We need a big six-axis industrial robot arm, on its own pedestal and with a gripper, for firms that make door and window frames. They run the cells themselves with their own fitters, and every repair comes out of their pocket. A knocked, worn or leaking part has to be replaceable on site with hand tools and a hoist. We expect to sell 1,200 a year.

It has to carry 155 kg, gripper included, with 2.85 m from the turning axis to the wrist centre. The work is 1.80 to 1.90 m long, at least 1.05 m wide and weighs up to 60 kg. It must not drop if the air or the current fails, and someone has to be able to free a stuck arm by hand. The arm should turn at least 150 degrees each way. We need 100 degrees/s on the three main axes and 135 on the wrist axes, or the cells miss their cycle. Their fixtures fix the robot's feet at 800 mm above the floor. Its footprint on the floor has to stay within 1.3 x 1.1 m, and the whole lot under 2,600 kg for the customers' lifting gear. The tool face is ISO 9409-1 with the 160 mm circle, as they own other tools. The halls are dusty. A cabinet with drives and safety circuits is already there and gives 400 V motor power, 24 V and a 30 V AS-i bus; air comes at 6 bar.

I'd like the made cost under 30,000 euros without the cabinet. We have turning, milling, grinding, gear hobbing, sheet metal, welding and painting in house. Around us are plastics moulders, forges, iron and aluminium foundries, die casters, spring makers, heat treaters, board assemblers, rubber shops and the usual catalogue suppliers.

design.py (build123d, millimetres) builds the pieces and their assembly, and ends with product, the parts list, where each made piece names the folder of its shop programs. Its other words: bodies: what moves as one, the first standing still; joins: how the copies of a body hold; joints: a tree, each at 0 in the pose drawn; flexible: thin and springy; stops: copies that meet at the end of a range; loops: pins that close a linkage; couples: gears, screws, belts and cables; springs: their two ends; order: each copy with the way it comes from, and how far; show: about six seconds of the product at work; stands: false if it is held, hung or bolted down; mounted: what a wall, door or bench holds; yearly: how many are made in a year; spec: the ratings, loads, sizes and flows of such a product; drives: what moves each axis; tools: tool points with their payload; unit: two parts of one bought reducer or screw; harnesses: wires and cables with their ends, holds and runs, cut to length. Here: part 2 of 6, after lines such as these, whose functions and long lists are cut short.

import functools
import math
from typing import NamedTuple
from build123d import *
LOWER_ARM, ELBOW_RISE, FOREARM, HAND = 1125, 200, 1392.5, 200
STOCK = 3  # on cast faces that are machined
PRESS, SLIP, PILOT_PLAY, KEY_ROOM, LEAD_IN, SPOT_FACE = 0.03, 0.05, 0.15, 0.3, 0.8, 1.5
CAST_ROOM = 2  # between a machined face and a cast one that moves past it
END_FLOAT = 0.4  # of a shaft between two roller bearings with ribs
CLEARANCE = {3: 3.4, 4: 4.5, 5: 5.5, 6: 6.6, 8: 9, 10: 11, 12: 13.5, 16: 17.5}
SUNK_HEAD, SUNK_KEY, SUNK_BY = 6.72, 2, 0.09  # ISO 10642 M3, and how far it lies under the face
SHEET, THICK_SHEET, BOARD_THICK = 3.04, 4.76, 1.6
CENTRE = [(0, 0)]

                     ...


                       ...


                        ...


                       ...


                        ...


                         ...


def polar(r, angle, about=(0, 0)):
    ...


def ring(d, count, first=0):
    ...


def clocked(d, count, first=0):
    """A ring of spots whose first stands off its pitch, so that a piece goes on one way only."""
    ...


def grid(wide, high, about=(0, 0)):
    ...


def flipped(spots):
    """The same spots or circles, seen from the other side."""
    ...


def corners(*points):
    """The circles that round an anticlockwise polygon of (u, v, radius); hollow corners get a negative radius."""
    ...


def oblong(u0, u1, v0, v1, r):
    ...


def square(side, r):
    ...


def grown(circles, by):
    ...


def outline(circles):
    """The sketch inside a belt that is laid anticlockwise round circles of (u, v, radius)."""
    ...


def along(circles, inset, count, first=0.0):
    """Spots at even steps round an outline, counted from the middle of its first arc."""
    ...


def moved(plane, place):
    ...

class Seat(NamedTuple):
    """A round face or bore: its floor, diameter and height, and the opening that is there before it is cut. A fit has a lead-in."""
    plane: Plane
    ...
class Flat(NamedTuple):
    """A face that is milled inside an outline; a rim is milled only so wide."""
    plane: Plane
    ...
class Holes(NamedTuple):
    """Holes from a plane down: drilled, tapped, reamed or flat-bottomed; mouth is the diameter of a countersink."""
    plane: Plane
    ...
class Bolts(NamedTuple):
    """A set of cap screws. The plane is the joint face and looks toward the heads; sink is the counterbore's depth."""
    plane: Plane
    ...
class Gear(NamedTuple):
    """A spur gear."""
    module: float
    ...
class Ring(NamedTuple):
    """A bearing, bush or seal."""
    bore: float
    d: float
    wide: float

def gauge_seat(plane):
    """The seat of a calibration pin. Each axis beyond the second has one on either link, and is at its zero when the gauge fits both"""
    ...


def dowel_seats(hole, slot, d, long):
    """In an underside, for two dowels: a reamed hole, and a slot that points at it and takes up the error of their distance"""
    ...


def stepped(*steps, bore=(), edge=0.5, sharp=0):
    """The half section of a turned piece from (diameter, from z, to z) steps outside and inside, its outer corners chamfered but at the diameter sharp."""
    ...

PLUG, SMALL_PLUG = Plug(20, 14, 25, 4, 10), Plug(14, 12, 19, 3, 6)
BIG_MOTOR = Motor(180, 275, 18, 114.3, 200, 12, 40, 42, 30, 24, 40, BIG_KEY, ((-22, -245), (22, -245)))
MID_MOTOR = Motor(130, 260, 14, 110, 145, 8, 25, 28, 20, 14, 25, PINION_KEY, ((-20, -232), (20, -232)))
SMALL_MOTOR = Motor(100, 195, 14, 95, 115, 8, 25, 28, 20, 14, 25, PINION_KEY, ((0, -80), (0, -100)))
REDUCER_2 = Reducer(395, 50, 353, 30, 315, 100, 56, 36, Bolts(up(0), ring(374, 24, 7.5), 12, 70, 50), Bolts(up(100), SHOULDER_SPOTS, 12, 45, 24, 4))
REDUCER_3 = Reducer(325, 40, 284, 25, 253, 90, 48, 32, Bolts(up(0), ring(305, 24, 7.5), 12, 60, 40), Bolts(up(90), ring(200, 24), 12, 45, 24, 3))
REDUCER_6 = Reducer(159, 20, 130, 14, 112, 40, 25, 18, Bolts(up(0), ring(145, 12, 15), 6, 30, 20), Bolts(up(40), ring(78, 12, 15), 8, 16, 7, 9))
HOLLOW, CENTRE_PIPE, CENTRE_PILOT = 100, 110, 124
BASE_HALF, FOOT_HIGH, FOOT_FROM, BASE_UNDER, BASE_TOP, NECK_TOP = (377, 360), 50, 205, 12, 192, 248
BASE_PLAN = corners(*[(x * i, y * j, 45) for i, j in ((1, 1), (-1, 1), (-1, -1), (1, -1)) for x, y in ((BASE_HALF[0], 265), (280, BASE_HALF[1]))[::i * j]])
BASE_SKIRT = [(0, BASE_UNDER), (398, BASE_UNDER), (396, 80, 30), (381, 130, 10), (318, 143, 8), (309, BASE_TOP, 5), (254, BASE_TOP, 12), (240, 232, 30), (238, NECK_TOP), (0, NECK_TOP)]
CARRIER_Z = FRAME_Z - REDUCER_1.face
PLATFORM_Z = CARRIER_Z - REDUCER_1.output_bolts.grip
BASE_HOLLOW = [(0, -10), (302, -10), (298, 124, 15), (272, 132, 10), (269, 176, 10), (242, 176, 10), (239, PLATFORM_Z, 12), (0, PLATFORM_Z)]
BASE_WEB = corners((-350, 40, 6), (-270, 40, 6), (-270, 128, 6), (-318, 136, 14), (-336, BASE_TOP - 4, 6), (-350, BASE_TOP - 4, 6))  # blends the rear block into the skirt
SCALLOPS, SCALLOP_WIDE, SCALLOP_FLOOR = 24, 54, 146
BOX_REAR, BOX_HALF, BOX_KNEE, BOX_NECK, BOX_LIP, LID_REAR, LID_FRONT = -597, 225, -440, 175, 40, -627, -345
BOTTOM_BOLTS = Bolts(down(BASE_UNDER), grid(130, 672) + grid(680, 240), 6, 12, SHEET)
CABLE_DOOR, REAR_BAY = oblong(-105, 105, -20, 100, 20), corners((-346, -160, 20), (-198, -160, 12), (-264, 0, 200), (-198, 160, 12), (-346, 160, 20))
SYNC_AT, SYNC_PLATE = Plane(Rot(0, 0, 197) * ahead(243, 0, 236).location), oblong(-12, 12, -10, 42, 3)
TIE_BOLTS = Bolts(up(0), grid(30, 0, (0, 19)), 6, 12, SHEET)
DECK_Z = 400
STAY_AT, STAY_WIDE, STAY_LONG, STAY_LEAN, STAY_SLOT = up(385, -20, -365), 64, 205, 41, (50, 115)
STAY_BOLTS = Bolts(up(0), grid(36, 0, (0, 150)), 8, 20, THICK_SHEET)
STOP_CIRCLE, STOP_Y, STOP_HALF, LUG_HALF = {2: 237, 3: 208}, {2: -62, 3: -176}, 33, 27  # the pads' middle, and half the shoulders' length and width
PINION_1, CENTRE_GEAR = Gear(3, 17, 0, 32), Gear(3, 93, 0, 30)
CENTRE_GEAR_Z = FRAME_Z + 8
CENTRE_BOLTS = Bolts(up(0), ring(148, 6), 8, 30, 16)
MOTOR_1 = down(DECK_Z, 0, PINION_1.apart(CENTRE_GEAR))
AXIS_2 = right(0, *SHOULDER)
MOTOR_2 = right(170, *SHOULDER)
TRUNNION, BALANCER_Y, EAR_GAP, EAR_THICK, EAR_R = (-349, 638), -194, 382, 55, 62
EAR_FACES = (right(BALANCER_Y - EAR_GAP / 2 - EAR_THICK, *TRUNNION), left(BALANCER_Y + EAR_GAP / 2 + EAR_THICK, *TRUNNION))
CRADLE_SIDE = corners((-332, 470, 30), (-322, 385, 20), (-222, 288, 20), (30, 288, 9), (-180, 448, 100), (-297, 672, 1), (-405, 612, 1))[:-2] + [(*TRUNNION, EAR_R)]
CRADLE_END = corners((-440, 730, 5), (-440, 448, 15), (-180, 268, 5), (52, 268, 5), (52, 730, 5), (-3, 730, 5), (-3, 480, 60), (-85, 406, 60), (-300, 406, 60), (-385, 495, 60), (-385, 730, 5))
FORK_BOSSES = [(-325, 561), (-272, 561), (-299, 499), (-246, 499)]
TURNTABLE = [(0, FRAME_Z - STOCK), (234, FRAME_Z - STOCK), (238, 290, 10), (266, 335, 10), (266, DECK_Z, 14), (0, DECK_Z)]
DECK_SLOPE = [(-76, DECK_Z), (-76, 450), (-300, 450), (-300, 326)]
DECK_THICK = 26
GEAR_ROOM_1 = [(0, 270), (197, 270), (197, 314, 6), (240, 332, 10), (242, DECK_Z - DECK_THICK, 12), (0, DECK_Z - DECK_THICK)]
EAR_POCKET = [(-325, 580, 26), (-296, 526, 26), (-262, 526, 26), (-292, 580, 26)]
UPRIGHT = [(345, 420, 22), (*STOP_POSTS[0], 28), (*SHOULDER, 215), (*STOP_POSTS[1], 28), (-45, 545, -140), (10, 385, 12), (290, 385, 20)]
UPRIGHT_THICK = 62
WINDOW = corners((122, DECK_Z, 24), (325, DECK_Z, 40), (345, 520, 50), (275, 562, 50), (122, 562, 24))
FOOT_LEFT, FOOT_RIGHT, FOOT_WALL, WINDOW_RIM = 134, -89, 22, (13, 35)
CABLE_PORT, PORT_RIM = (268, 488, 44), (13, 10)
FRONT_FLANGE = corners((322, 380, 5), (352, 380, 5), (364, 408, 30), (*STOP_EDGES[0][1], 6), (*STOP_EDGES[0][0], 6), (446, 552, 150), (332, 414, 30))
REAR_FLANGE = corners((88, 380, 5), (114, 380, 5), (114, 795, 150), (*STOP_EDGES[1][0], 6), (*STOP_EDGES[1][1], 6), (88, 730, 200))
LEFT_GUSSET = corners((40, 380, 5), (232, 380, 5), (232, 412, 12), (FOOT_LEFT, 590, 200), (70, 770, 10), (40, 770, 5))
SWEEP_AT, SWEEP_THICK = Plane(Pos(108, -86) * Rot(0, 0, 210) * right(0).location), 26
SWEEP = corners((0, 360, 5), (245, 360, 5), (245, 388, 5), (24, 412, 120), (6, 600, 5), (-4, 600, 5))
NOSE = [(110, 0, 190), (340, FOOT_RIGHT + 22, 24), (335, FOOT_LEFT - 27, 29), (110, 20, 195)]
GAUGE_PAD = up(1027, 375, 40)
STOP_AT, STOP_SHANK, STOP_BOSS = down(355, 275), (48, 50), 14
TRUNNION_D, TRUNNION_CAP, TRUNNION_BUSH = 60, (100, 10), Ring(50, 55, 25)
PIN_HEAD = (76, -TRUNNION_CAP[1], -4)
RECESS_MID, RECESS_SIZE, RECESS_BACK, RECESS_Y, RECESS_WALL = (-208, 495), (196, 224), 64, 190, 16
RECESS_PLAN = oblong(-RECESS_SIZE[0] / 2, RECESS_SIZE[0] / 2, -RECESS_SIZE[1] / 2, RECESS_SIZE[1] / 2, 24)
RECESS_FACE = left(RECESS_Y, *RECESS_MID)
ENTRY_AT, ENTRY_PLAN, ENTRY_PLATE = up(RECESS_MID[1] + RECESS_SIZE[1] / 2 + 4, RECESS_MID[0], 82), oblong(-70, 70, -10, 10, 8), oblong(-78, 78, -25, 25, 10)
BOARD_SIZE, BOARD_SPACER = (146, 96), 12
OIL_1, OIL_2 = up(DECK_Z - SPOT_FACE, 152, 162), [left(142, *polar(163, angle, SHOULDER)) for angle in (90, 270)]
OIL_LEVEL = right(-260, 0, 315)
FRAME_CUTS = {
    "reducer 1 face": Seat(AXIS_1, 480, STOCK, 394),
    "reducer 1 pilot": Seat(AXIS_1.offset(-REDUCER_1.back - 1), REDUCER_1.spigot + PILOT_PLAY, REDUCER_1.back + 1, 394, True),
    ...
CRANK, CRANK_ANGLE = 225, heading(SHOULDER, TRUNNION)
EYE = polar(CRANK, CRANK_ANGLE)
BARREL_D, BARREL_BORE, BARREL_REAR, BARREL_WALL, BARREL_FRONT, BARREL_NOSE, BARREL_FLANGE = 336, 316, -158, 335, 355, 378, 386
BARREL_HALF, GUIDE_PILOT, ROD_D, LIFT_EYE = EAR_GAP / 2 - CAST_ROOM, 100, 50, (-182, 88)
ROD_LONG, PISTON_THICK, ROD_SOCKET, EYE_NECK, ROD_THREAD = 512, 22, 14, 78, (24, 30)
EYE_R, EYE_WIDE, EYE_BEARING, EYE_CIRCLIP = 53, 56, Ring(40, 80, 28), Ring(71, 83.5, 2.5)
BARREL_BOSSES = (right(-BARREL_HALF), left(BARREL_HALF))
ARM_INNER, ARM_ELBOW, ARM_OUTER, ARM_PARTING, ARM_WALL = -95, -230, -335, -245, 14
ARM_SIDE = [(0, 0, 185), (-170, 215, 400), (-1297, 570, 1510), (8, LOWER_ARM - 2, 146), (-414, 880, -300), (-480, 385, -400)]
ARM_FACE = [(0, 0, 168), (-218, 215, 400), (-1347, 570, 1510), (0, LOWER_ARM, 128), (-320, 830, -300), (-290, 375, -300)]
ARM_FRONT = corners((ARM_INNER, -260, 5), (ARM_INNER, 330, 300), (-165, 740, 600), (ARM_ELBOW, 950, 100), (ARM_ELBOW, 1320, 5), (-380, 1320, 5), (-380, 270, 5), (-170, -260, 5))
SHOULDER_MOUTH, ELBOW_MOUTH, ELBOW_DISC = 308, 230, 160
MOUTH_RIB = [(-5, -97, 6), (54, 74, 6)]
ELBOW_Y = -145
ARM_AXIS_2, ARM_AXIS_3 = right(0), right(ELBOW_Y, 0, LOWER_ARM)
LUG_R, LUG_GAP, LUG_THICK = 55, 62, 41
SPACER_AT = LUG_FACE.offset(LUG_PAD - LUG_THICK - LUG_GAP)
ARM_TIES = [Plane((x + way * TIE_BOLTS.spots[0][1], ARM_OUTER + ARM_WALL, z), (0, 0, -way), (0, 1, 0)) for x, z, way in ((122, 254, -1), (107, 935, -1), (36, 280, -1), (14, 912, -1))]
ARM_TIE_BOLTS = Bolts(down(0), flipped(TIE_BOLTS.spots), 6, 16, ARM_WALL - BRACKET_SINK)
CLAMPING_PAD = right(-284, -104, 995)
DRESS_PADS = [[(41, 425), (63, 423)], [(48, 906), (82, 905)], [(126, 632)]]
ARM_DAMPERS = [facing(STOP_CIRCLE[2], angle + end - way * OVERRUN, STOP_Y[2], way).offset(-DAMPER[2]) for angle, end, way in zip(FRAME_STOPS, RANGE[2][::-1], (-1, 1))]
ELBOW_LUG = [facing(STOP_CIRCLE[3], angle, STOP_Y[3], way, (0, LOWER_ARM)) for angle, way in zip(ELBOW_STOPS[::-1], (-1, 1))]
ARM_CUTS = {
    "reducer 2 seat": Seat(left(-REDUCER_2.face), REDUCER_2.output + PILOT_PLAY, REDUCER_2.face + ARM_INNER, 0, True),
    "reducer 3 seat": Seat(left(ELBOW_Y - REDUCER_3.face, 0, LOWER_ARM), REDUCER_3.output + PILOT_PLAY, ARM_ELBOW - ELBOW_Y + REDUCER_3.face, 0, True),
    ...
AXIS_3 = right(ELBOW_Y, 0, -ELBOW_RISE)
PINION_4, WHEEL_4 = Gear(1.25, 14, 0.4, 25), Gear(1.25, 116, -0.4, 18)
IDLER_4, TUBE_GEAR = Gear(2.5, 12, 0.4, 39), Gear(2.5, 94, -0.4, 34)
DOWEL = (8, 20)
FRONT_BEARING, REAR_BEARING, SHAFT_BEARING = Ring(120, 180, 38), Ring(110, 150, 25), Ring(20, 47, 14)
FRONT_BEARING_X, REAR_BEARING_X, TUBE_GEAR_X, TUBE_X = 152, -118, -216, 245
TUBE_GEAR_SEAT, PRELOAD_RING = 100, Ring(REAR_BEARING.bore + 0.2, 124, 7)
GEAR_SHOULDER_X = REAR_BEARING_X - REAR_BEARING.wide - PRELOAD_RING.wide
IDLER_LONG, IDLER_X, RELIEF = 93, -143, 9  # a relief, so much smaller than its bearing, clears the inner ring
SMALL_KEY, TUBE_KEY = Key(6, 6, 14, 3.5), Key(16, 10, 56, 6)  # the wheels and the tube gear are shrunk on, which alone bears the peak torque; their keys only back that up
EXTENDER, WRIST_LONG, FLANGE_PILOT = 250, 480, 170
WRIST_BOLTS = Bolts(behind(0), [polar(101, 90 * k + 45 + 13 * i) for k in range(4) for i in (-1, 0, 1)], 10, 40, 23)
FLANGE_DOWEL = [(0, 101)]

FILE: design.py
# ---------------------------------------------------------------- wrist: origin where axes 4, 5 and 6 meet
FORK_HALF, CHEEK_FLOOR, CHEEK_RIM, GEAR_RIM, CHEEK_WALL, FORK_ROOT, WRIST_CROWN = 86, 113, 135, 151, 22, -215, 37
PINION_5, WHEEL_5A = Gear(1.5, 14, 0.4, 20), Gear(1.5, 100, -0.4, 18)
IDLER_5A, WHEEL_5B = Gear(2, 16, 0.3, 29), Gear(2, 96, -0.3, 16)
IDLER_5B, TILT_GEAR = Gear(4, 12, 0.3, 33), Gear(4, 47, -0.3, 30)
SHAFT_5B_X = -IDLER_5B.apart(TILT_GEAR)
SHAFT_5A_X = SHAFT_5B_X - IDLER_5A.apart(WHEEL_5B)
PINION_BEARING, SHAFT_SPAN = Ring(25, 52, 15), 55
WRIST_SHAFTS = [(SHAFT_5A_X, SHAFT_BEARING), (SHAFT_5B_X, PINION_BEARING)]
MOTOR_5 = right(-85, SHAFT_5A_X - PINION_5.apart(WHEEL_5A))
WRIST_ROWS = [(-472, 110, 110, 108), (-420, 119, 114, 104), (-370, 126, 119, 88), (-315, 128, 117, 68), (-262, 128, 101, 52), (FORK_ROOT, 126, 70, 36)]  # x, half width, half height, corner
GEAR_CHEEK = [(5, 0, 123), (-55, 25, 123), (-332, 0, 88), (-55, -25, 123)]
GEAR_CHEEK_INSIDE = [(8, 0, 92), (-20, 12, 90), (-325, 0, 76), (-20, -12, 90)]
CABLE_CHEEK = [(0, 0, 95), (-322, 0, 95)]
# Two taper roller bearings back to back: their cups stand on shoulders of the cheeks, and the collars of gear and trunnion draw their cones in; a shim sets the preload
TILT_BEARING, TILT_CUP, TILT_SHIM, TILT_SEAL = Ring(90, 125, 23), 18, Ring(90, 110, 0.5), Ring(90, 110, 7)
TILT_SHOULDER = FORK_HALF + TILT_SEAL.wide
TILT_CORE = TILT_SEAL.d - 2 * STOCK
WRIST_COVER_AT, CABLE_COVER_AT = right(-GEAR_RIM), left(CHEEK_RIM)
WRIST_COVER_BOLTS = Bolts(up(0), along(GEAR_CHEEK, 13, 26, 0.5), 8, 25, 10, 24)
WRIST_COVER_DOWELS = along(GEAR_CHEEK, 12, 26)[5::13]
WRIST_PLUGS = [(-172, 36), (-52, -98)]
CABLE_COVER_BOLTS, CABLE_COVER_HIGH = Bolts(up(0), along(CABLE_CHEEK, 9.5, 10, 0.5), 6, 16, 6, 22), 32
CHEEK_TIE = left(CHEEK_FLOOR, -185, -14)
TAIL_AT, TAIL_WIDE, TAIL_HIGH = Plane((6 - WRIST_LONG, 0, -43), (0, 1, 0), (-1, 0, 0)), 50, 110
GROMMET_AT, GROMMET, GROMMET_WAYS = behind(18 - WRIST_LONG, 0, 8), (90, 12), [(-14, 22, 3.6), (4, 22, 3), (24, 14, 5.6)]  # keeps dust and water from the plugs of motors 5 and 6
WRIST_CUTS = {
    "flange face": Seat(behind(-WRIST_LONG), 236, STOCK, 70),
    "flange pilot": Seat(behind(6 - WRIST_LONG), FLANGE_PILOT, 6, 70, True),
    "grommet seat": Seat(GROMMET_AT, *GROMMET, GROMMET[0] - 2 * STOCK, True),
    "flange screws": [WRIST_BOLTS.on(up(0, -WRIST_LONG)).tapped, TIE_BOLTS.on(TAIL_AT).tapped],
    "flange dowel": Holes(behind(-WRIST_LONG), flipped(FLANGE_DOWEL), DOWEL[0], DOWEL[1] / 2 + 1, "ream"),
    "gear cheek rim": Flat(WRIST_COVER_AT, grown(GEAR_CHEEK, 12), wide=50),
    "cable cheek rim": Flat(CABLE_COVER_AT, grown(CABLE_CHEEK, 16), wide=50),
    "bearing seats": [Seat(face, TILT_BEARING.d - PRESS, CHEEK_FLOOR - TILT_SHOULDER, TILT_CORE, True) for face in (right(-TILT_SHOULDER), left(TILT_SHOULDER))],
    "seal seats": [Seat(face, TILT_SEAL.d, TILT_SEAL.wide + 1, TILT_CORE, True) for face in (right(1 - FORK_HALF), left(FORK_HALF - 1))],
    "shaft bearing seats": [Seat(right(size.wide - CHEEK_FLOOR, x), size.d - PRESS, size.wide, 0, True) for x, size in WRIST_SHAFTS],
    "shaft reliefs": [Holes(right(size.wide - CHEEK_FLOOR, x), CENTRE, size.d - RELIEF, 1, "flat") for x, size in WRIST_SHAFTS],
    "gear cover screws": WRIST_COVER_BOLTS.on(WRIST_COVER_AT).tapped,
    "gear cover dowels": Holes(WRIST_COVER_AT, WRIST_COVER_DOWELS, DOWEL[0], DOWEL[1] / 2, "ream"),
    "motor 5 seat": SMALL_MOTOR.seat(MOTOR_5, CHEEK_FLOOR + MOTOR_5.origin.Y),
    "cable cover screws": [CABLE_COVER_BOLTS.on(CABLE_COVER_AT).tapped, TIE_BOLTS.on(CHEEK_TIE).tapped],
    "gauge seat": gauge_seat(up(CABLE_CHEEK[0][2], 0, 103)),
}
WRIST_BOSS_Z = CHEEK_FLOOR + SHAFT_SPAN + END_FLOAT - GEAR_RIM
JACKING_SPOTS = flipped([along(GEAR_CHEEK, 13, 26)[k] for k in (13, 14, 23)])  # threads that lift the cover off its sealant
WRIST_COVER_CUTS = {
    "joint face": Flat(down(0), grown(GEAR_CHEEK, 12), wide=50),
    "shaft bearing seats": [Seat(down(WRIST_BOSS_Z + size.wide, x), size.d - PRESS, size.wide, 0, True) for x, size in WRIST_SHAFTS],
    "shaft reliefs": [Holes(down(WRIST_BOSS_Z + size.wide, x), CENTRE, size.d - RELIEF, 1, "flat") for x, size in WRIST_SHAFTS],
    "dowels": dowel_seats(*WRIST_COVER_DOWELS[::-1], *DOWEL),
    "jacking threads": Holes(down(0), JACKING_SPOTS, 8, 30, "tap"),
    "screws": WRIST_COVER_BOLTS.clear,
    "oil plugs": PLUG.hole(up(WRIST_CROWN - SPOT_FACE), 16, WRIST_PLUGS),
}
CABLE_COVER_CUTS = {"joint face": Flat(down(0), grown(CABLE_CHEEK, 16), wide=50), "screws": CABLE_COVER_BOLTS.clear}

# ---------------------------------------------------------------- tilt housing and tool flange
TILT_HALF, TILT_R, TILT_REAR, HUB_PILOT, TOOL_FLANGE_THICK = FORK_HALF - 2, 82, -58, 3, 24
AXIS_6 = ahead(HAND - TOOL_FLANGE_THICK - REDUCER_6.face)
MOTOR_6 = Plane((90, 0, 0), (0, -1, 0), (1, 0, 0))
TILT_PLAN, MOTOR_CAP_HIGH = square(152, 38), 122
HUBS = (right(HUB_PILOT - TILT_HALF), left(TILT_HALF - HUB_PILOT))
HUB_LONG = TILT_SHOULDER + TILT_BEARING.wide - TILT_HALF + HUB_PILOT
TILT_GEAR_LONG, HUB_SPOTS, HUB_CAP = HUB_LONG + 1 + TILT_GEAR.wide, ring(68, 12, 15), (90, 10)  # the cap keeps the oil from the screws and the joint
TILT_GEAR_BOLTS = Bolts(up(0), [spot for k, spot in enumerate(HUB_SPOTS) if k % 4], 10, 60, 45)
HUB_PIN, HUB_PIN_DEEP = Ring(7.5, 12, 40), 14  # three pins take the torque from the gear into the housing
HUB_PIN_HOLES = Holes(up(TILT_GEAR_BOLTS.grip), HUB_SPOTS[::4], HUB_PIN.d, TILT_GEAR_BOLTS.grip + 0.5)
SUPPORT_BORE, SUPPORT_COLLAR = 56, HUB_LONG + TILT_SHIM.wide
SUPPORT_LONG = SUPPORT_COLLAR + 5
SUPPORT_BOLTS = Bolts(up(0), clocked(74, 6), 6, 45, SUPPORT_COLLAR - 2, 7)
SUPPORT = stepped((TILT_BEARING.bore + PRESS, 0, SUPPORT_COLLAR), (102, SUPPORT_COLLAR, SUPPORT_LONG), bore=[(SUPPORT_BORE, 0, SUPPORT_LONG)], edge=1)
# The cores of motor 6 cross axis 5 as a clock spring on the liner's drum. They are tied to its wall, and pass its notch and its bore without moving
DRUM_AT, DRUM_D, DRUM_HIGH, LINER_BORE, LINER_DEEP = up(SUPPORT_LONG), 62, 36, SUPPORT_BORE - 6, 60
LINER = stepped((SUPPORT_BORE - PILOT_PLAY, -LINER_DEEP, 0), (DRUM_D, 0, DRUM_HIGH), bore=[(LINER_BORE, -LINER_DEEP, DRUM_HIGH)], edge=1)
NOTCH, NOTCH_PLAY = (-180, -120), 0.3  # from and to, in degrees; room beside and under the plate's tongue
DRUM_TIE, COIL_PITCH, TIE_SPAN = Plane(Rot(0, 0, NOTCH[1] + 20) * ahead(DRUM_D / 2, 0, 19).location), 18, 8  # each sleeve coils on a level of its own
LINER_CUTS = {
    "notch": Flat(up(-NOTCH_PLAY), corners((0, 0, 9), *[(*polar(50, angle), 9) for angle in NOTCH]), DRUM_HIGH + 1),
    "tie holes": Holes(DRUM_TIE, [(0, (level * COIL_PITCH + side * TIE_SPAN) / 2) for level in (-1, 1) for side in (-1, 1)], 4, 8),
}
# A plate carries the coil and keeps it out of the bearing; its tongue lies in the notch, and holds and clocks the liner
COIL_PLATE, TONGUE_R = Ring(DRUM_D + 1, 2 * (CABLE_CHEEK[0][2] - 16 - CAST_ROOM), SHEET), LINER_BORE / 2 + 1
PLATE_BOLTS = Bolts(up(0), clocked(82, 3, sum(NOTCH) / 2), 3, 8, SHEET - SUNK_BY)
PLATE_HOLES = Holes(up(SHEET), PLATE_BOLTS.spots, CLEARANCE[PLATE_BOLTS.d], SHEET + 0.5, mouth=SUNK_HEAD + 2 * SUNK_BY)
SUPPORT_CUTS = {"screw holes": SUPPORT_BOLTS.clear, "plate screws": PLATE_BOLTS.on(DRUM_AT).tapped}
MOTOR_CAP_BOLTS = Bolts(up(0), grid(70, 137), 5, 16, 7)
OIL_6 = [up(TILT_R + 1, 115), down(-TILT_R - 1, 115)]
TILT_CUTS = {
    "reducer 6 face": Seat(AXIS_6, 180, STOCK, 116),
    "reducer 6 pilot": Seat(AXIS_6.offset(-REDUCER_6.back - 1), REDUCER_6.spigot + PILOT_PLAY, REDUCER_6.back + 1, 116, True),
    "gear room": Seat(ahead(107), 105, AXIS_6.origin.X - REDUCER_6.back - 108, 96, True, 0),
    "reducer 6 screws": REDUCER_6.case_bolts.on(AXIS_6).tapped,
    "cap rim": Flat(behind(TILT_REAR), grown(TILT_PLAN, 16), wide=50),
    "motor 6 seat": SMALL_MOTOR.seat(MOTOR_6, 16),
    "cap screws": MOTOR_CAP_BOLTS.on(behind(TILT_REAR)).tapped,
    "oil plugs": [SMALL_PLUG.hole(place, 31) for place in OIL_6],
    "gauge seats": [gauge_seat(up(76, 0, 30)), gauge_seat(right(-TILT_R, 126))],
    "hub faces": [Seat(hub.offset(HUB_PILOT), 112, STOCK) for hub in HUBS],
    "hub pilots": [Seat(hub, TILT_BEARING.bore + PRESS + SLIP, HUB_PILOT, 0, True) for hub in HUBS],
    "hub screws": [TILT_GEAR_BOLTS.on(HUBS[0]).tapped._replace(depth=21), SUPPORT_BOLTS.on(HUBS[1]).tapped],
    "hub pins": HUB_PIN_HOLES._replace(plane=HUBS[0], depth=HUB_PIN_DEEP),
}
MOTOR_CAP_CUTS = {"joint face": Flat(down(0), grown(TILT_PLAN, 14), wide=50), "screws": MOTOR_CAP_BOLTS.clear}
# ISO 9409-1-160-11-M12; z = 0 on the reducer's output face
TOOL_PILOT, TOOL_CIRCLE = 100, ring(160, 12, 90)
TOOL_FLANGE = stepped((128, -4, 0), (200, 0, TOOL_FLANGE_THICK), bore=[(REDUCER_6.output + SLIP, -4, 0), (30, 0, 16), (TOOL_PILOT, 16, TOOL_FLANGE_THICK)], edge=1)
TOOL_FLANGE_CUTS = {
    "carrier screws": REDUCER_6.output_bolts.on(up(-REDUCER_6.face)).clear,
    "tool threads": Holes(up(TOOL_FLANGE_THICK), TOOL_CIRCLE[1:], 12, TOOL_FLANGE_THICK, "tap"),
    "tool dowel": Holes(up(TOOL_FLANGE_THICK), TOOL_CIRCLE[:1], 12, 14, "ream"),
    "gauge seat": gauge_seat(behind(-100, 0, TOOL_FLANGE_THICK / 2)),
}


# ---------------------------------------------------------------- turned gear blanks and small parts
def pinion_steps(gear, motor, reach):
    """A motor's pinion: z = 0 on the end of the motor's shaft, the teeth end at reach."""
    neck = [(math.floor(gear.root), 0, reach - gear.wide)] * (reach > gear.wide)
    return [(motor.stem + PRESS, -motor.stem_long, 0), *neck, (gear.tip, reach - gear.wide, reach)]


def idler_steps(gear, start, long, bearing, before, *after):
    """A pinion shaft between two journals. Its teeth begin at start; before is the diameter up to there, and after lists (diameter, to z) beyond them."""
    journal = bearing.bore + 0.012
    ends = [(journal, bearing.wide), (before, start), (gear.tip, start + gear.wide), *after, (journal, long)]
    return [(d, low, high) for (_, low), (d, high) in zip([(0, 0), *ends], ends)]


PINION_1_STEPS = pinion_steps(PINION_1, BIG_MOTOR, DECK_Z - BIG_MOTOR.stub - CENTRE_GEAR_Z + 1)
PINION_4_STEPS, PINION_5_STEPS = pinion_steps(PINION_4, MID_MOTOR, 25), pinion_steps(PINION_5, SMALL_MOTOR, 33)
WHEEL_4_Z, WHEEL_5A_Z, WHEEL_5B_Z = 18, 20, 51
WHEEL_BORE, WHEEL_5B_BORE = 25, 40
WHEEL_SEAT, WHEEL_5B_SEAT = WHEEL_BORE + 0.06, WHEEL_5B_BORE + 0.08
SHAFT_5A_LONG, SHAFT_5B_LONG = (SHAFT_SPAN + 2 * size.wide for _, size in WRIST_SHAFTS)
IDLER_4_STEPS = idler_steps(IDLER_4, WHEEL_4_Z + WHEEL_4.wide, IDLER_LONG, SHAFT_BEARING, WHEEL_SEAT, (WHEEL_BORE, IDLER_LONG - SHAFT_BEARING.wide))
IDLER_5A_STEPS = idler_steps(IDLER_5A, WHEEL_5A_Z + WHEEL_5A.wide, SHAFT_5A_LONG, SHAFT_BEARING, WHEEL_SEAT, (WHEEL_BORE, SHAFT_5A_LONG - SHAFT_BEARING.wide))
IDLER_5B_STEPS = idler_steps(IDLER_5B, WHEEL_5B_Z - IDLER_5B.wide, SHAFT_5B_LONG, PINION_BEARING, 32, (WHEEL_5B_SEAT, WHEEL_5B_Z + WHEEL_5B.wide), (32, SHAFT_5B_LONG - PINION_BEARING.wide))
KEY_SEAT_4, KEY_SEAT_5A = (SMALL_KEY.seat(WHEEL_BORE, z + gear.wide / 2) for z, gear in ((WHEEL_4_Z, WHEEL_4), (WHEEL_5A_Z, WHEEL_5A)))
KEY_SEAT_5B = SMALL_KEY.seat(WHEEL_5B_BORE, WHEEL_5B_Z + WHEEL_5B.wide / 2)
TUBE_GEAR_LONG = GEAR_SHOULDER_X - TUBE_GEAR_X
TUBE_GEAR_BORE = TUBE_GEAR_SEAT + PRESS - 0.09
CENTRE_GEAR_STEPS = [(CENTRE_GEAR.tip, 0, CENTRE_GEAR.wide)], [(CENTRE_PILOT + SLIP, 0, CENTRE_BOLTS.grip), (240, CENTRE_BOLTS.grip, CENTRE_GEAR.wide)]
TUBE_GEAR_STEPS = [(TUBE_GEAR.tip, 0, TUBE_GEAR.wide), (116, TUBE_GEAR.wide, TUBE_GEAR_LONG)], [(TUBE_GEAR_BORE, 0, TUBE_GEAR_LONG)]
TILT_GEAR_STEPS = ([(TILT_BEARING.bore + PRESS, 0, HUB_LONG), (102, HUB_LONG, HUB_LONG + 1), (TILT_GEAR.tip, HUB_LONG + 1, TILT_GEAR_LONG)],
                   [(40, 0, TILT_GEAR_BOLTS.grip), (HUB_CAP[0] - 4, TILT_GEAR_BOLTS.grip, TILT_GEAR_LONG - HUB_CAP[1]), (HUB_CAP[0], TILT_GEAR_LONG - HUB_CAP[1], TILT_GEAR_LONG)])
PIN_SHOULDER = 0.2 - EAR_THICK - CAST_ROOM
TRUNNION_PIN_STEPS = [(TRUNNION_BUSH.bore - 0.1, PIN_SHOULDER + 1 - TRUNNION_BUSH.wide, PIN_SHOULDER), (TRUNNION_D + 0.07, PIN_SHOULDER, -TRUNNION_CAP[1]), PIN_HEAD]
TRUNNION_PIN = stepped(*TRUNNION_PIN_STEPS, edge=1)
PIPE_TOP = DECK_Z + 2
CABLE_GUIDE = stepped((HOLLOW + 0.08, -150, 0), (CENTRE_PIPE, 0, 6), bore=[(HOLLOW - 8, -150, 6)], edge=1.5)
BRAKE_BOARD, BUTTON_D, BUTTONS = (120, 90), 12, [(x, y) for y in (26, 0) for x in (-32, 0, 32)]
BRAKE_BOARD_AT = up(-BOARD_SPACER - BOARD_THICK, 0, 10)
BRAKE_BOARD_BOLTS = Bolts(down(BOARD_SPACER + BOARD_THICK), grid(108, 78), 3, 20, BOARD_SPACER + BOARD_THICK)  # they pass the cover and hold in the button guard
BATTERY_AT, BATTERY_BOLTS = left(RECESS_BACK, RECESS_MID[0], 416), Bolts(up(0), grid(88, 0), 4, 10, 3)
FRAME_CUTS["battery screws"] = BATTERY_BOLTS.on(BATTERY_AT).tapped
POWER_AT, POWER_CUTOUT, POWER_BOLTS = behind(BOX_REAR, -150, 88), (35, 112), Bolts(up(0), grid(32, 130), 4, 12, 5)  # bulkhead housing of size 24B; its seat is left bare of paint
SIGNAL_AT, BUS_AT, AIR_AT, OIL_AT = PANEL_HOLES = [behind(BOX_REAR, y, z) for y, z in ((-60, 140), (60, 140), (100, 70), (170, 50))]
PANEL_THREAD, PLUG_THREAD = 25, 23

# ---------------------------------------------------------------- gripper: origin on the tool flange, z forward, y up
CELL, SLOT = 40, [(4, 0), (4, 4), (10, 4), (10, 6), (4, 12)]  # 40 mm profile with 8 mm slots: half width and depth
PROFILE_CORE = {1: (4, 4), 2: (8, 17), 4: (26, 26)}  # half sizes of the middle hollow, by the number of cells
ADAPTER, ADAPTER_THICK = oblong(-170, 170, -120, 120, 12), 19.05
POST_X, UPRIGHT_X, RAIL_Y, RAIL_LONG = 130, 890, 350, 2100
POST_LONG, RAIL_Z = 2 * (RAIL_Y + CELL), ADAPTER_THICK + 2 * CELL
TOOL_DOWEL = (12, 28)
TOOL_RING = Ring(84, TOOL_PILOT - 0.03, 15.5)  # centres the adapter in the flange's recess
ADAPTER_SEAT = Seat(down(8), TOOL_PILOT, 8, TOOL_RING.bore, True)
CENTRING_RING = stepped((TOOL_RING.d, 0, TOOL_RING.wide), bore=[(TOOL_RING.bore, 0, TOOL_RING.wide)], edge=1)
TOOL_BOLTS = Bolts(up(0), TOOL_CIRCLE[1:], 12, 40, ADAPTER_THICK)
ADAPTER_DOWEL = Holes(up(ADAPTER_THICK), TOOL_CIRCLE[:1], TOOL_DOWEL[0], ADAPTER_THICK, "ream")
ADAPTER_BOLTS = Bolts(Plane((0, 0, ADAPTER_THICK), (0, 1, 0), (0, 0, -1)), grid(180, 2 * POST_X - CELL) + grid(180, 2 * POST_X + CELL), 8, 30, ADAPTER_THICK)
RAIL_SPOTS = [(side * x, across * CELL / 2) for side in (-1, 1) for across in (-1, 1) for x in (POST_X + across * CELL / 2, UPRIGHT_X)]
RAIL_BOLTS = Bolts(Plane((0, 0, RAIL_Z), (0, 1, 0), (0, 0, 1)), [(side * (RAIL_Y + across), x) for side in (-1, 1) for x, across in RAIL_SPOTS], 8, 35, 24, CELL - 24)  # their heads seat in the solid, under the slots
RAIL_HOLES = RAIL_BOLTS._replace(plane=Plane((0, -CELL / 2, 0), (0, 0, 1), (0, 1, 0)), spots=RAIL_SPOTS).clear
# A jaw: origin on a rail's outer face at its end, x outward. A finger rides on a ball guide, and a cylinder draws it in.
# At 6 bar the two datum jaws at one end lie on their stop collars with 1680 N each, and the two others push the work against them with 990 N each: it stays put up to 1380 N along the rails.
CLAMP_CORNERS, JAW_RANGE = grid(2, 2), (-160, 40)
DATUM_STOP = -80  # where the collars stop the datum jaws, for work of 1.76 to 1.95 m
TRACK, CARRIAGE, CARRIAGE_X = (340, 23, 22), (104, 70, 36), -110  # long, wide, high
TRACK_BOLTS = Bolts(up(0), [(-20 - 60 * k, 0) for k in range(6)], 6, 25, 14, TRACK[2] - 14)
FINGER_THICK, FINGER_REACH, FINGER_FACE, CLEVIS_X, CHAIN_Y = 15.88, 220, -14, -190, -88
FINGER = corners((CLEVIS_X - 14, 14, 6), (CLEVIS_X - 14, -14, 6), (-172, -14, 3), (-172, -62, 6), (-125, -62, 8), (-125, CHAIN_Y - 20, 6), (-85, CHAIN_Y - 20, 6), (-85, -40, 10), (76, -40, 25), (76, 170, 25),
                 (20, FINGER_REACH + 26, 10), (FINGER_FACE, FINGER_REACH + 26, 2), (FINGER_FACE, FINGER_REACH - 26, 2), (26, 140, 20), (26, 40, 20), (-172, 40, 6), (-172, 14, 3))  # y is forward
FINGER_BOLTS = Bolts(up(CARRIAGE[2]), grid(45, 57, (CARRIAGE_X, 0)), 8, 25, FINGER_THICK)
CLEVIS_EAR, CLEVIS_GAP = 8, 16
CLEVIS_BOLT = Bolts(up(CARRIAGE[2]), [(CLEVIS_X, 0)], 8, 35, CLEVIS_GAP + CLEVIS_EAR)

FINGER_TONGUE = Flat(up(CLEVIS_GAP - 0.2, CLEVIS_X), oblong(-24, 16, -26, 26, 10), 1)  # rolled plate may be too thick for the clevis, so this end is milled to size
PAD, PAD_AT, PAD_BOLT = (50, 40), behind(FINGER_FACE, FINGER_REACH, FINGER_THICK / 2), Bolts(up(0), CENTRE, 8, 40, 25)
SENSOR_AT, SENSOR, SENSOR_BOLTS = (-160, -20), (14, 44, 12), Bolts(up(0), grid(0, 26), 4, 20, 12)  # it sees whether work lies between the fingers
CHAIN_D, CHAIN_END, CHAIN_BOLTS = 14, (24, 36, 18), Bolts(up(0), grid(0, 24), 4, 20, 14, 4)
CHAIN_X, TRAY_X, TRAY_Z, TRAY = (-268, -105), UPRIGHT_X - RAIL_LONG / 2, -62, (250, 48, 60)  # the chain's fixed and moving end; the tray's length, shelf and foot
TRAY_BOLTS = Bolts(Plane((0, 0, 0), (0, 1, 0), (0, 0, 1)), [(20, 0), (46, 0)], 6, 12, SHEET)
FINGER_CUTS = [Holes(up(FINGER_THICK), FINGER_BOLTS.spots + CLEVIS_BOLT.spots, CLEARANCE[FINGER_BOLTS.d], FINGER_THICK + 1),
               *[Holes(up(FINGER_THICK, *spot), bolts.spots, bolts.d, FINGER_THICK, "tap") for spot, bolts in ((SENSOR_AT, SENSOR_BOLTS), ((CHAIN_X[1], CHAIN_Y), CHAIN_BOLTS))], PAD_BOLT.on(PAD_AT).tapped]
CLAMP_ENDS, CLAMP_ROD, CLAMP_Z, PISTON_X = (-790, -410), 20, CARRIAGE[2] + 8, (-600, -570)
CLAMP_SIZE, DATUM_SIZE, STOP_COLLAR = (50, 64), (63, 75), (40, 15)  # bore and side of the cylinders; diameter and width
CLAMP_BOLTS = [Bolts(face, [(CLAMP_ENDS[0] + 14, 0), (CLAMP_ENDS[1] - 14, 0)], 8, 20, 9) for face in (right(-CELL / 2, 0, -CELL / 2), left(CELL / 2, 0, -CELL / 2))]
VALVE, VALVE_Z = (-730, -600, 44, 28), CLAMP_Z + 51  # from, to, wide, high; the height of its ports
CLAMP_PORT, CLAMP_SOCKET, SENSOR_SOCKET = behind(VALVE[0] - 14, -11, VALVE_Z), behind(VALVE[0] - 10, 11, VALVE_Z), ahead(VALVE[1] + 8, 0, VALVE_Z)
MANIFOLD_AT, MANIFOLD_SIZE = Plane((-POST_X, -220, ADAPTER_THICK), (0, 1, 0), (0, 0, -1)), (110, 60, 30)
MANIFOLD_BOLTS = Bolts(up(0), [(-45, -CELL / 2), (45, CELL / 2)], 8, 40, MANIFOLD_SIZE[2])
OUTLETS = [right(-MANIFOLD_SIZE[1] / 2 - 14, x, MANIFOLD_SIZE[2] / 2) for x in (-9, 9, -27, 27)]
SPLITTER_AT = Plane((POST_X, MANIFOLD_AT.origin.Y, ADAPTER_THICK), (0, -1, 0), (0, 0, -1))
HOSE, SMALL_HOSE, BUS_CABLE, DRESS, CLIP_EYE = 10, 8, 5.1, 14, 7
CLIP_SPOTS = [(y, RAIL_Z - cells * CELL) for cells in (1.5, 0.5) for y in (-20, 300)]  # two for the nearer of the upper jaws, two for the farther
DRESS_AT, DRESS_EYE, DRESS_BOLT = Plane((-POST_X, -40, 0), (0, -1, 0), (0, 0, -1)), 11, Bolts(up(0), [(0, 20)], 6, 12, 2)
HOSE_STAY_BAR, HOSE_STAY_BOLTS = 200, Bolts(up(0), REDUCER_6.case_bolts.spots[::11], 6, 35, REDUCER_6.flange + THICK_SHEET)
INLET = ahead(24, 0, MANIFOLD_SIZE[2] + 8)


# ---------------------------------------------------------------- modelling features
def block(plane, circles, high, edge=0, foot=0, mode=Mode.ADD):
    """Extrudes an outline; edge and foot round its far and its near rim."""
    with BuildPart() as feature:
        extrude(plane * outline(circles), high, dir=plane.z_dir)
        for radius, height in ((edge, high), (foot, 0)):
            if radius:
                fillet([e for e in feature.edges() if abs(plane.to_local_coords(e @ 0.5).Z - height) < 0.001], radius)
    add(feature.part, mode=mode)


def layers(plane, *levels, ruled=True, mode=Mode.ADD):
    """Lofts through (height, outline) levels."""
    loft([plane.offset(height) * outline(circles) for height, circles in levels], ruled=ruled, mode=mode)


def turned(plane, section, mode=Mode.ADD):
    """Revolves a half section of (r, z) or (r, z, corner radius) about the plane's axis."""
    with BuildSketch() as half:
        with BuildLine():
            Polyline([p[:2] for p in section], close=True)
        make_face()
        for r, z, *radius in section:
            if radius:
                fillet(half.vertices().sort_by_distance((r, z, 0))[0], radius[0])
    revolve(moved(Plane.XZ, plane) * half.face(), Axis(plane.origin, plane.z_dir), mode=mode)


def boss(plane, d, high, edge=2, draft=8):
    """A round cast boss whose top is the plane."""
    turned(plane, [(0, -high), (d / 2 + high * math.tan(math.radians(draft)), -high), (d / 2, 0, edge), (0, 0)])


def each(features):
    """Seats, flats and holes one by one, whether they are given singly, in lists or by name."""
    if isinstance(features, (dict, list)):
        return [one for some in (features.values() if isinstance(features, dict) else features) for one in each(some)]
    return [features]


def machine(*features):
    add([tool for feature in each(list(features)) for tool in feature.tools()], mode=Mode.SUBTRACT)


def creases(part, least=20):
    """The edges at which two faces meet at an angle."""
    beside = {}
    for face in part.faces():
        for edge in face.edges():
            beside.setdefault(edge, []).append(face)
    return ShapeList(e for e, f in beside.items() if len(f) == 2 and f[0].normal_at(e @ 0.5).get_angle(f[1].normal_at(e @ 0.5)) > least)


def blend(part, radius):
    """Fillets the junction that the last feature made."""
    fillet(part.edges(Select.NEW), radius)


def toothed(gear):
    """The sketch of a gear with 20 degree involute teeth; a tooth stands on +x."""
    pressure, pitch, step = math.radians(20), gear.module * gear.teeth / 2, 360 / gear.teeth
    base, root, tip = pitch * math.cos(pressure), gear.root / 2, gear.tip / 2
    thick = gear.module * (math.pi / 2 + 2 * gear.shift * math.tan(pressure)) - gear.thin
    start, edges = max(base, root), []

    def flank(r, tooth, side):
        roll, flare = math.acos(min(base / r, 1)), gear.module / 40 * (r < base - gear.module / 4)  # a pinion's tooth widens toward its root
        return polar(r, tooth * step + side * math.degrees(thick / 2 / pitch + math.tan(pressure) - pressure - math.tan(roll) + roll + flare / r))

    for k in range(gear.teeth):
        for side in (-1, 1):
            edges.append(Edge.make_spline([flank(start + (tip - start) * f, k, side) for f in (0, 0.1, 0.3, 0.6, 1)]))
            if start > root:
                edges.append(Edge.make_line(flank(root, k, side), flank(start, k, side)))
        edges += [Edge.make_three_point_arc(flank(tip, k, -1), polar(tip, k * step), flank(tip, k, 1)), Edge.make_line(flank(root, k, 1), flank(root, k + 1, -1))]
    return Face(Wire(edges))


def keyway(bore, key, long, z=0):
    """The broached keyway of a hub, on +x; the key fits it without play."""
    with Locations((0, 0, z)):
        Box(bore / 2 + key.high - key.deep + KEY_ROOM, key.wide, long, align=(Align.MIN, Align.CENTER, Align.MIN), mode=Mode.SUBTRACT)


def angle_bracket(t, r, foot, leg, span):
    """Sheet with one bend along x over span: the foot lies on z = 0 toward +y, the leg stands at y = 0; the inside radius is r."""
    extrude(Face(Wire.make_polygon([(span[0], r), (span[1], r), *foot])), t, dir=(0, 0, 1))
    extrude(Plane.XZ * Face(Wire.make_polygon([(span[0], t + r), (span[1], t + r), *leg])), t, dir=(0, -1, 0))
    revolve(Face(Wire.make_polygon([(span[0], 0, t + r), (span[1], 0, t + r), (span[1], -t, t + r), (span[0], -t, t + r)])), Axis((0, r, t + r), (1, 0, 0)), 90)


# ---------------------------------------------------------------- castings, with their machining stock
@functools.cache
def base_casting():
    with BuildPart() as part:
        turned(up(0), BASE_SKIRT)
        block(up(0), BASE_PLAN, NECK_TOP, mode=Mode.INTERSECT)
        for k in range(SCALLOPS):
            if abs((angle := (k + 0.5) * 360 / SCALLOPS) - 180) > 35:
                block(Plane(Rot(0, 0, angle) * Pos(0, 0, SCALLOP_FLOOR)), oblong(284, 360, -SCALLOP_WIDE / 2, SCALLOP_WIDE / 2, 14), 80, foot=8, mode=Mode.SUBTRACT)
        for k in range(4):
            nook = corners((FOOT_FROM, 450, 20), (FOOT_FROM, 240, 20), (240, FOOT_FROM, 20), (450, FOOT_FROM, 20), (450, 450, 20))
            layers(Plane(Rot(0, 0, 90 * k)), (FOOT_HIGH - 10, nook), (85, nook), (SCALLOP_FLOOR - 1, [(u - 45 * (u < v), v - 45 * (v < u), r) if max(u, v) > 400 else (u, v, r) for u, v, r in nook]), mode=Mode.SUBTRACT)
        block(up(-STOCK), BASE_PLAN, FOOT_HIGH + STOCK, 4)
        for turn in (0, 90):
            with Locations(Rot(0, 0, turn) * Pos(0, 0, BASE_UNDER)):
                Box(2 * FOOT_FROM, 900, 30, align=(Align.CENTER, Align.CENTER, Align.MAX), mode=Mode.SUBTRACT)
        block(up(BASE_UNDER), oblong(-BASE_HALF[0], -200, -180, 180, 10), BASE_TOP - BASE_UNDER)
        for y in (-172, 198):
            block(right(y), BASE_WEB, 26, 5, 5)
        block(up(BASE_TOP - 10), oblong(-330, -228, -30, 30, 8), NECK_TOP - BASE_TOP + 8, 4)
        block(SYNC_AT.offset(-10), oblong(-14, 14, -12, 10, 3), 10)
        for side, y in ((right, 6 - BASE_HALF[1]), (left, BASE_HALF[1] - 6)):
            block(side(y, 0, BASE_UNDER), [(0, -8, 6), (0, 8, 6)], 8, mode=Mode.SUBTRACT)
        turned(up(0), BASE_HOLLOW, Mode.SUBTRACT)
        for turn, reach in ((0, BASE_HALF[0] - 8), (90, BASE_HALF[1]), (270, BASE_HALF[1])):
            bay = corners((200, -185, 15), (reach - 58, -185, 30), (reach - 18, -125, 30), (reach - 18, 125, 30), (reach - 58, 185, 30), (200, 185, 15))
            layers(Plane(Rot(0, 0, turn)), (0, bay), (PLATFORM_Z - 5, grown(bay, -4)), mode=Mode.SUBTRACT)
        block(up(0), REAR_BAY, BASE_TOP - 20, 10, mode=Mode.SUBTRACT)
        for spot in BOTTOM_BOLTS.spots:
            boss(down(BASE_UNDER, *spot), 28, PLATFORM_Z - BASE_UNDER, draft=2)
        turned(up(0), [(0, 90), (65, 90), (65, CARRIER_Z + 5), (225, CARRIER_Z + 5, 8), (227, NECK_TOP + 5), (0, NECK_TOP + 5)], Mode.SUBTRACT)
        block(ahead(-400), CABLE_DOOR, 100, mode=Mode.SUBTRACT)
    return part.part


def cradle():
    """The two ears that carry the balancer, and the saddle between them."""
    with BuildPart() as part:
        extrude(right(100) * outline(CRADLE_SIDE), 600, dir=(0, -1, 0))
        extrude(ahead(-500) * outline(CRADLE_END), 600, dir=(1, 0, 0), mode=Mode.INTERSECT)
        fillet(creases(part.part), 7)
    return part.part


def upright():
    """The wall that carries axis 2, with its boxed foot, flanges and gussets."""
    with BuildPart() as part:
        block(right(UPRIGHT_THICK), UPRIGHT, UPRIGHT_THICK, 8, 8)
        block(right(FOOT_LEFT), grown(WINDOW, FOOT_WALL - 1), FOOT_LEFT - 20, foot=10)
        block(right(10), grown(WINDOW, WINDOW_RIM[0]), 10 + WINDOW_RIM[1], 5)
        for flange in (FRONT_FLANGE, REAR_FLANGE):
            block(right(20), flange, 20 - FOOT_RIGHT, 4)
        block(ahead(100), LEFT_GUSSET, FOOT_WALL - 1, 4, 4)
        block(SWEEP_AT, SWEEP, SWEEP_THICK, 4, 4)
        block(right(FOOT_LEFT - FOOT_WALL), WINDOW, FOOT_LEFT - FOOT_RIGHT, foot=8, mode=Mode.SUBTRACT)
        block(right(FOOT_LEFT - 10), grown([CABLE_PORT], PORT_RIM[0]), FOOT_WALL - 10 + PORT_RIM[1], 5)
        block(right(FOOT_LEFT), [CABLE_PORT], FOOT_LEFT, mode=Mode.SUBTRACT)
    return part.part


def slope_deck(lower=0):
    """Cuts the deck down toward the right, where the lower arm swings."""
    extrude(ahead(-400, 0, -lower) * Face(Wire.make_polygon(DECK_SLOPE)), 800, dir=(1, 0, 0), mode=Mode.SUBTRACT)


def gear_room():
    """The frame's core over reducer 1."""
    with BuildPart() as part:
        turned(up(0), GEAR_ROOM_1)
        slope_deck(DECK_THICK)
        block(MOTOR_1, square(BIG_MOTOR.frame, 24), 40, 6, mode=Mode.SUBTRACT)
        block(RECESS_FACE.offset(-RECESS_WALL), grown(RECESS_PLAN, 2 * RECESS_WALL), 100, foot=8, mode=Mode.SUBTRACT)  # leaves a wall round the milled rim of the board recess
        turned(up(0), [(0, 300), (62, 300), (62, DECK_Z), (72, DECK_Z), (74, 500), (0, 500)])
        turned(MOTOR_1, [(0, -10), (BIG_MOTOR.core / 2, -10), (BIG_MOTOR.core / 2, 20), (67, 20), (67, 50), (0, 50)])
    return part.part


@functools.cache
def frame_casting():
    with BuildPart() as part:
        turned(up(0), TURNTABLE)
        block(up(STOP_AT.origin.Z), NOSE, DECK_Z - STOP_AT.origin.Z, 8, 8)
        slope_deck()
        add(cradle())
        add(upright())
        turned(AXIS_2, [(0, STOCK), (199, STOCK), (203, -95, 30), (132, -150, 20), (130, -MOTOR_2.origin.Y + 1, 6), (0, -MOTOR_2.origin.Y + 1)])
        for motor in (MOTOR_1, MOTOR_2):
            block(motor.offset(-STOCK), square(BIG_MOTOR.frame + 6, 24), 48)
        block(RECESS_FACE.offset(40 - RECESS_Y), RECESS_PLAN, RECESS_Y - 40 + STOCK)
        block(moved(up(-50, 0, STAY_BOLTS.spots[0][1]), STAY_AT), oblong(-36, 36, -20, 20, 10), 50, 3)
        block(ENTRY_AT.offset(-12), ENTRY_PLATE, 12 + STOCK)
        for spot in FORK_BOSSES:
            boss(right(EAR_FACES[0].origin.Y - 5, *spot), 30, 8, draft=30)
        for place in OIL_2:
            boss(place.offset(SPOT_FACE), 36, 38, draft=3)
        boss(OIL_LEVEL.offset(SPOT_FACE), 28, 20)
        boss(up(DECK_Z + STOP_BOSS, STOP_AT.origin.X), 70, STOP_BOSS + 4, 4)
        block(GAUGE_PAD.offset(-76), oblong(-62, 62, -22, 20, 8), 76, 4)
        add(gear_room(), mode=Mode.SUBTRACT)
        block(STOP_AT, [(0, 0, 25)], 100, mode=Mode.SUBTRACT)
        turned(AXIS_2, [(0, 10), (173, 10), (173, -34), (181, -42, 6), (181, -85, 20), (118, -134, 10), (72, -134, 6), (72, -150), (BIG_MOTOR.core / 2, -150), (BIG_MOTOR.core / 2, -190), (0, -190)], Mode.SUBTRACT)
        block(RECESS_FACE.offset(STOCK), grown(RECESS_PLAN, 16), 90, mode=Mode.SUBTRACT)
        block(RECESS_FACE.offset(RECESS_BACK - RECESS_Y), grown(RECESS_PLAN, -RECESS_WALL), 200, mode=Mode.SUBTRACT)
        block(ENTRY_AT.offset(-24), ENTRY_PLAN, 30, mode=Mode.SUBTRACT)
        for face in EAR_FACES:
            block(face.offset(-EAR_THICK - 1), [(0, 0, TRUNNION_D / 2 - STOCK)], EAR_THICK + 2, mode=Mode.SUBTRACT)
        block(right(BALANCER_Y - EAR_GAP / 2 + 30), EAR_POCKET, 54, 8, mode=Mode.SUBTRACT)
        block(left(BALANCER_Y + EAR_GAP / 2 - 90), flipped([EAR_POCKET[0], (-275, 440, 26), (-218, 440, 26), EAR_POCKET[3]]), 122, 8, mode=Mode.SUBTRACT)
        block(right(-392), corners((-305, 405, 6), (-165, 405, 6), (-205, 442, 6), (-312, 442, 6)), 60, foot=4, mode=Mode.SUBTRACT)
        for y, deep in ((-248, 212), (-146, 106), (-36, 70)):
            block(ahead(-340, y), oblong(-42, 42, 345, 384, 12), deep, 8, mode=Mode.SUBTRACT)
    return part.part


def arm_body(wall=0):
    """The lower arm's skin, or the room inside a wall."""
    with BuildPart() as part:
        side, face = grown(ARM_SIDE, -wall), grown(ARM_FACE, -wall / 2)
        layers(right(0), (80, grown(side, -4)), (-ARM_PARTING, side), (-ARM_OUTER - wall, face))
        if not wall:
            fillet([e for e in part.edges() if e.bounding_box().size.Y < 0.1 and e.center().Y < ARM_OUTER + 1], 12)
        extrude(ahead(-400) * outline([(u - wall, v, r) for u, v, r in ARM_FRONT]), 800, dir=(1, 0, 0), mode=Mode.INTERSECT)
    return part.part


def arm_room():
    """The lower arm's core: the hollow and the two mouths."""
    shoulder, elbow = (r.face + r.output_bolts.grip + r.output_bolts.sink for r in (REDUCER_2, REDUCER_3))
    with BuildPart() as part:
        add(arm_body(ARM_WALL))
        with BuildSketch(ahead(-400)):
            Polygon((-shoulder - 4, 90), (-shoulder - 4, 280), (-100, 310), (-180, 790), (-248, 875), (ELBOW_Y - elbow - 4, 985), (ELBOW_Y - elbow - 4, 1040), (-400, 1040), (-400, 360), (-285, 90), align=None)
        extrude(amount=800, mode=Mode.INTERSECT)
        turned(ARM_AXIS_2, [(0, shoulder), (SHOULDER_MOUTH / 2 - 3, shoulder, 6), (SHOULDER_MOUTH / 2 + 2, 380), (0, 380)])
        turned(ARM_AXIS_3, [(0, elbow + 10), (ELBOW_DISC / 2 - 8, elbow + 10), (ELBOW_DISC / 2 - 6, elbow + 14), (ELBOW_DISC / 2, elbow + 14), (ELBOW_DISC / 2 + 4, elbow), (ELBOW_MOUTH / 2 - 1, elbow, 3), (ELBOW_MOUTH / 2 + 3, 235), (0, 235)])
    return part.part


def stop_lug(shoulders, root):
    """A lug on the lower arm's inner face, between two shoulders."""
    edges = [shoulder.from_local_coords((way * side * STOP_HALF, 0)) for shoulder, way in zip(shoulders, (1, -1)) for side in (-1, 1)]
    top = shoulders[0].origin.Y + LUG_HALF
    block(right(top), corners(*[(edge.X, edge.Z, 4) for edge in edges]), top - root, foot=2)


@functools.cache
def lower_arm_casting():
    with BuildPart() as part:
        add(arm_body())
        block(right(BALANCER_Y + LUG_GAP / 2 + LUG_THICK), [(*EYE, LUG_R), (*polar(70, CRANK_ANGLE), 128)], 2 * LUG_THICK + LUG_GAP, 8, 8)
        with BuildSketch(right(BALANCER_Y + LUG_GAP / 2)):
            with Locations(EYE):
                Circle(175)
            Circle(ARM_SIDE[0][2] + 1, mode=Mode.SUBTRACT)
            with Locations(EYE):
                Circle(EYE_R + 4)
        extrude(amount=LUG_GAP, mode=Mode.SUBTRACT)
        boss(SPACER_AT.offset(SPOT_FACE), 45, 4, 0.5)
        block(right(ARM_OUTER + 4), [(42, 394, 4), (138, 394, 4)], 6, 1.5)
        block(ahead(190), oblong(-262, -218, 673, 727, 6), 24, 2)
        for spots in DRESS_PADS:
            block(right(ARM_OUTER + 4), [(*spot, 14) for spot in spots], 8, 3)
        boss(right(ARM_OUTER - 3, 10, 196), 24, 8)
        boss(CLAMPING_PAD, 26, 36, 3)
        stop_lug(ARM_DAMPERS, ARM_INNER - 8)
        stop_lug(ELBOW_LUG, ARM_ELBOW - 8)
        add(arm_room(), mode=Mode.SUBTRACT)
        block(ARM_AXIS_2.offset(REDUCER_2.face + REDUCER_2.output_bolts.grip), MOUTH_RIB, 12, 4)
        for place in ARM_TIES:
            seat = ARM_TIE_BOLTS.on(place)
            block(seat.plane.offset(seat.grip), [(*spot, 13) for spot in seat.spots], 20, foot=4, mode=Mode.SUBTRACT)
        for bore in ("inner lug bore", "outer lug bore"):
            block(ARM_CUTS[bore].plane, [(0, 0, ARM_CUTS[bore].core / 2)], LUG_THICK + 5, mode=Mode.SUBTRACT)
    return part.part


@functools.cache
def balancer_housing_casting():
    rear, nose, r = BARREL_REAR - STOCK, BARREL_NOSE + STOCK, BARREL_D / 2
    with BuildPart() as part:
        turned(up(0), [(0, rear), (BARREL_FLANGE / 2, rear), (BARREL_FLANGE / 2, -118, 8), (r + 2, -110, 8), (r - 2, BARREL_FRONT, 22), (112, BARREL_FRONT + 3, 6), (100, nose, 4), (0, nose)])
        for face in BARREL_BOSSES:
            boss(face.offset(STOCK), 96, 42, 3)
            blend(part, 8)
        block(right(10), [(*LIFT_EYE, 19), (-140, LIFT_EYE[1], 45)], 20, 4, 4)
        blend(part, 3)
        turned(up(0), [(0, rear), (BARREL_BORE / 2, rear), (BARREL_BORE / 2 - 2, BARREL_WALL, 3), (GUIDE_PILOT / 2 - STOCK, BARREL_WALL), (GUIDE_PILOT / 2 - STOCK, nose), (0, nose)], Mode.SUBTRACT)
        block(right(20), [(*LIFT_EYE, 8)], 40, mode=Mode.SUBTRACT)
        block(right(200), [(0, 0, 20)], 400, mode=Mode.SUBTRACT)
    return part.part


@functools.cache
def rod_eye_casting():
    with BuildPart() as part:
        block(right(EYE_WIDE / 2), [(0, 0, EYE_R)], EYE_WIDE, 4, 4)
        turned(up(0), [(0, -EYE_NECK - STOCK), (ROD_D / 2 - 1, -EYE_NECK - STOCK), (ROD_D / 2 - 1, -62, 30), (ROD_D / 2 + 1, -40), (0, -40)])
        block(right(EYE_WIDE), [(0, 0, 36)], 2 * EYE_WIDE, mode=Mode.SUBTRACT)
    return part.part


def elbow_room(motor_face):
    """The arm housing's core behind reducer 3; it keeps a wall of 12 to the core of axis 4."""
    with BuildPart() as part:
        turned(AXIS_3, [(0, 10), (139, 10), (139, -23), (133, -23), (133, -64, 6), (84, -115, 20), (80, motor_face + 36, 6), (68, motor_face + 36), (68, motor_face + 25),
                        (BIG_MOTOR.core / 2, motor_face + 25), (BIG_MOTOR.core / 2, motor_face - 10), (0, motor_face - 10)])
        block(ahead(-150), [(0, 0, 113)], 300, mode=Mode.SUBTRACT)
    return part.part
